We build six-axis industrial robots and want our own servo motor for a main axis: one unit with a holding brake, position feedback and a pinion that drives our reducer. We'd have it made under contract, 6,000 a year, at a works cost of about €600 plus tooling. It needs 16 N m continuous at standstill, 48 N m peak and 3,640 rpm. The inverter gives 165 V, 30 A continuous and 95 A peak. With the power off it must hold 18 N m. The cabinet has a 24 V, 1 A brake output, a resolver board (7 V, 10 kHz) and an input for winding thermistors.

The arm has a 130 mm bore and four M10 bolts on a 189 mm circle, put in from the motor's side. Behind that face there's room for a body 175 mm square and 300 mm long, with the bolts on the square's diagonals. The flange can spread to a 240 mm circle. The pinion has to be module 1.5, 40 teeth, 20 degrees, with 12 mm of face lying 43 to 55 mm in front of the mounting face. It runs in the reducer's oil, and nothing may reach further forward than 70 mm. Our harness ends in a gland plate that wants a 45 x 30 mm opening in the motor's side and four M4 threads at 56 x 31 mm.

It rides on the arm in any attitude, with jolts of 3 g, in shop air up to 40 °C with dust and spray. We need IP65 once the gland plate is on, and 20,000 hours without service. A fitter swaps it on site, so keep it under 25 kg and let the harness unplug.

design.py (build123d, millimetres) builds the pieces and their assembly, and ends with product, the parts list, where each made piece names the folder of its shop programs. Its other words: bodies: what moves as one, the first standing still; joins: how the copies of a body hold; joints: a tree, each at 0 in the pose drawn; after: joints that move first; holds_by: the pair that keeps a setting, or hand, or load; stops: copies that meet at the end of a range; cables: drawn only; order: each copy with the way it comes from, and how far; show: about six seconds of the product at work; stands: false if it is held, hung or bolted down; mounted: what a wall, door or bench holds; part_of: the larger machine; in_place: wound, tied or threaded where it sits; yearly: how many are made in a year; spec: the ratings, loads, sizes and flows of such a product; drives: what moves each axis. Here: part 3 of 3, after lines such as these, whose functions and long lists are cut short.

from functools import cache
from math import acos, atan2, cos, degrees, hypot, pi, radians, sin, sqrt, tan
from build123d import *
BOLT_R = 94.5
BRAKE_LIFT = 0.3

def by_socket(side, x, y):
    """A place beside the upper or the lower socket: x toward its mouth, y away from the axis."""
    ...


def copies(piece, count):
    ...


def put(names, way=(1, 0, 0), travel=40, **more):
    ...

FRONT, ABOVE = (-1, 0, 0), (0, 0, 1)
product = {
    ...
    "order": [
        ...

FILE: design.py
        put(["Brake hub-1", "Brake armature-1"], travel=115),
        put("Brake shim-1", travel=90),  # picked by two depth gaugings: armature to spacer's end, and pole face to inner ring
        put("Brake spacer-1", travel=90),
        put("@rear shield", travel=125),  # pressed on by the bearing's inner ring, with the brake released
        put("Bearing nut-1", travel=50),  # the brake's gap is now final, and a dial gauge reads it through the shield's open front
        # From here until the pinion is on, the shaft stands upright with its bare rear end in the nest, which is the press's anvil
        put("@stator", FRONT, 245),  # lowered on a guide; its leads are tied in one bundle, which passes the grommet while the stator is still 60 off
        put("@front shield", FRONT, 115),  # anaerobic sealant goes on the shields' rims, and isn't drawn
        put(copies("Tie screw", 4), travel=175),  # driven from below, beside the nest
        put("Pinion key-1", ABOVE, 12),
        put("Pinion-1", FRONT, 55),
        put("Pinion ring-1", FRONT, 10),
        put("Resolver shim-1", travel=45),
        put(["Resolver rotor-1", "Resolver stator-1"], travel=45),
        put("Resolver nut-1", travel=20),
        put(copies("Resolver clamp", 3), travel=10),
        put(copies("Clamp screw", 3), travel=15),
        put("Earth lug-1", travel=10),
        put("Earth washer-1", travel=10),
        put("Earth screw-1", travel=15),
        put(copies("Socket bracket", 2), travel=10),
        put(copies("Bracket washer", 4), travel=10),
        put(copies("Bracket screw", 4), travel=10),
        *[put(name, (0, *by_socket(side, 1, 0)), 20) for name, side in (("Power socket-1", 1), ("Signal socket-1", -1))],  # the leads pass the grommet with bare contacts, which are then clicked into the sockets
        {"group": "housing", "steps": [put("Connection housing-1"), put("Housing gasket-1", FRONT, 5)]},
        put("@housing", travel=65),
        put(copies("Housing screw", 4), travel=60),
        {"group": "cover", "steps": [put("Cover-1"), put("Cover gasket-1", FRONT, 8)]},  # the tabs guide it, and it stays on the cover in service
        put("@cover", travel=15),
        put(copies("Cover screw", 3), travel=25),
        {"put": ["Stack coating-1"], "in_place": "poured"},  # sprayed
        put("Rating plate-1", ABOVE, 5),
        put("Flange O-ring-1", FRONT, 65),
        put(copies("Flange washer", 2), travel=10),
    ],
    "show": [{"move": {"brake": BRAKE_LIFT}, "seconds": 0.4}, {"move": {"rotor": 720}, "seconds": 2.6}, {"move": {"rotor": 0}, "seconds": 2.6}, {"move": {"brake": 0}, "seconds": 0.4}],
    "stands": False,
    "mounted": ["Front shield-1"],
    "part_of": "six-axis industrial robot",
    # The cable opening stays open until the robot's gland plate is on; the motor is IP65 only then
    "spec": {"grams": 21700, "volts": 165,
             "mates": [["Front shield-1", f"PCD {2 * BOLT_R:g}"]],
             "loads": [{"joint": "rotor", "newton_metres": 48}]},
}
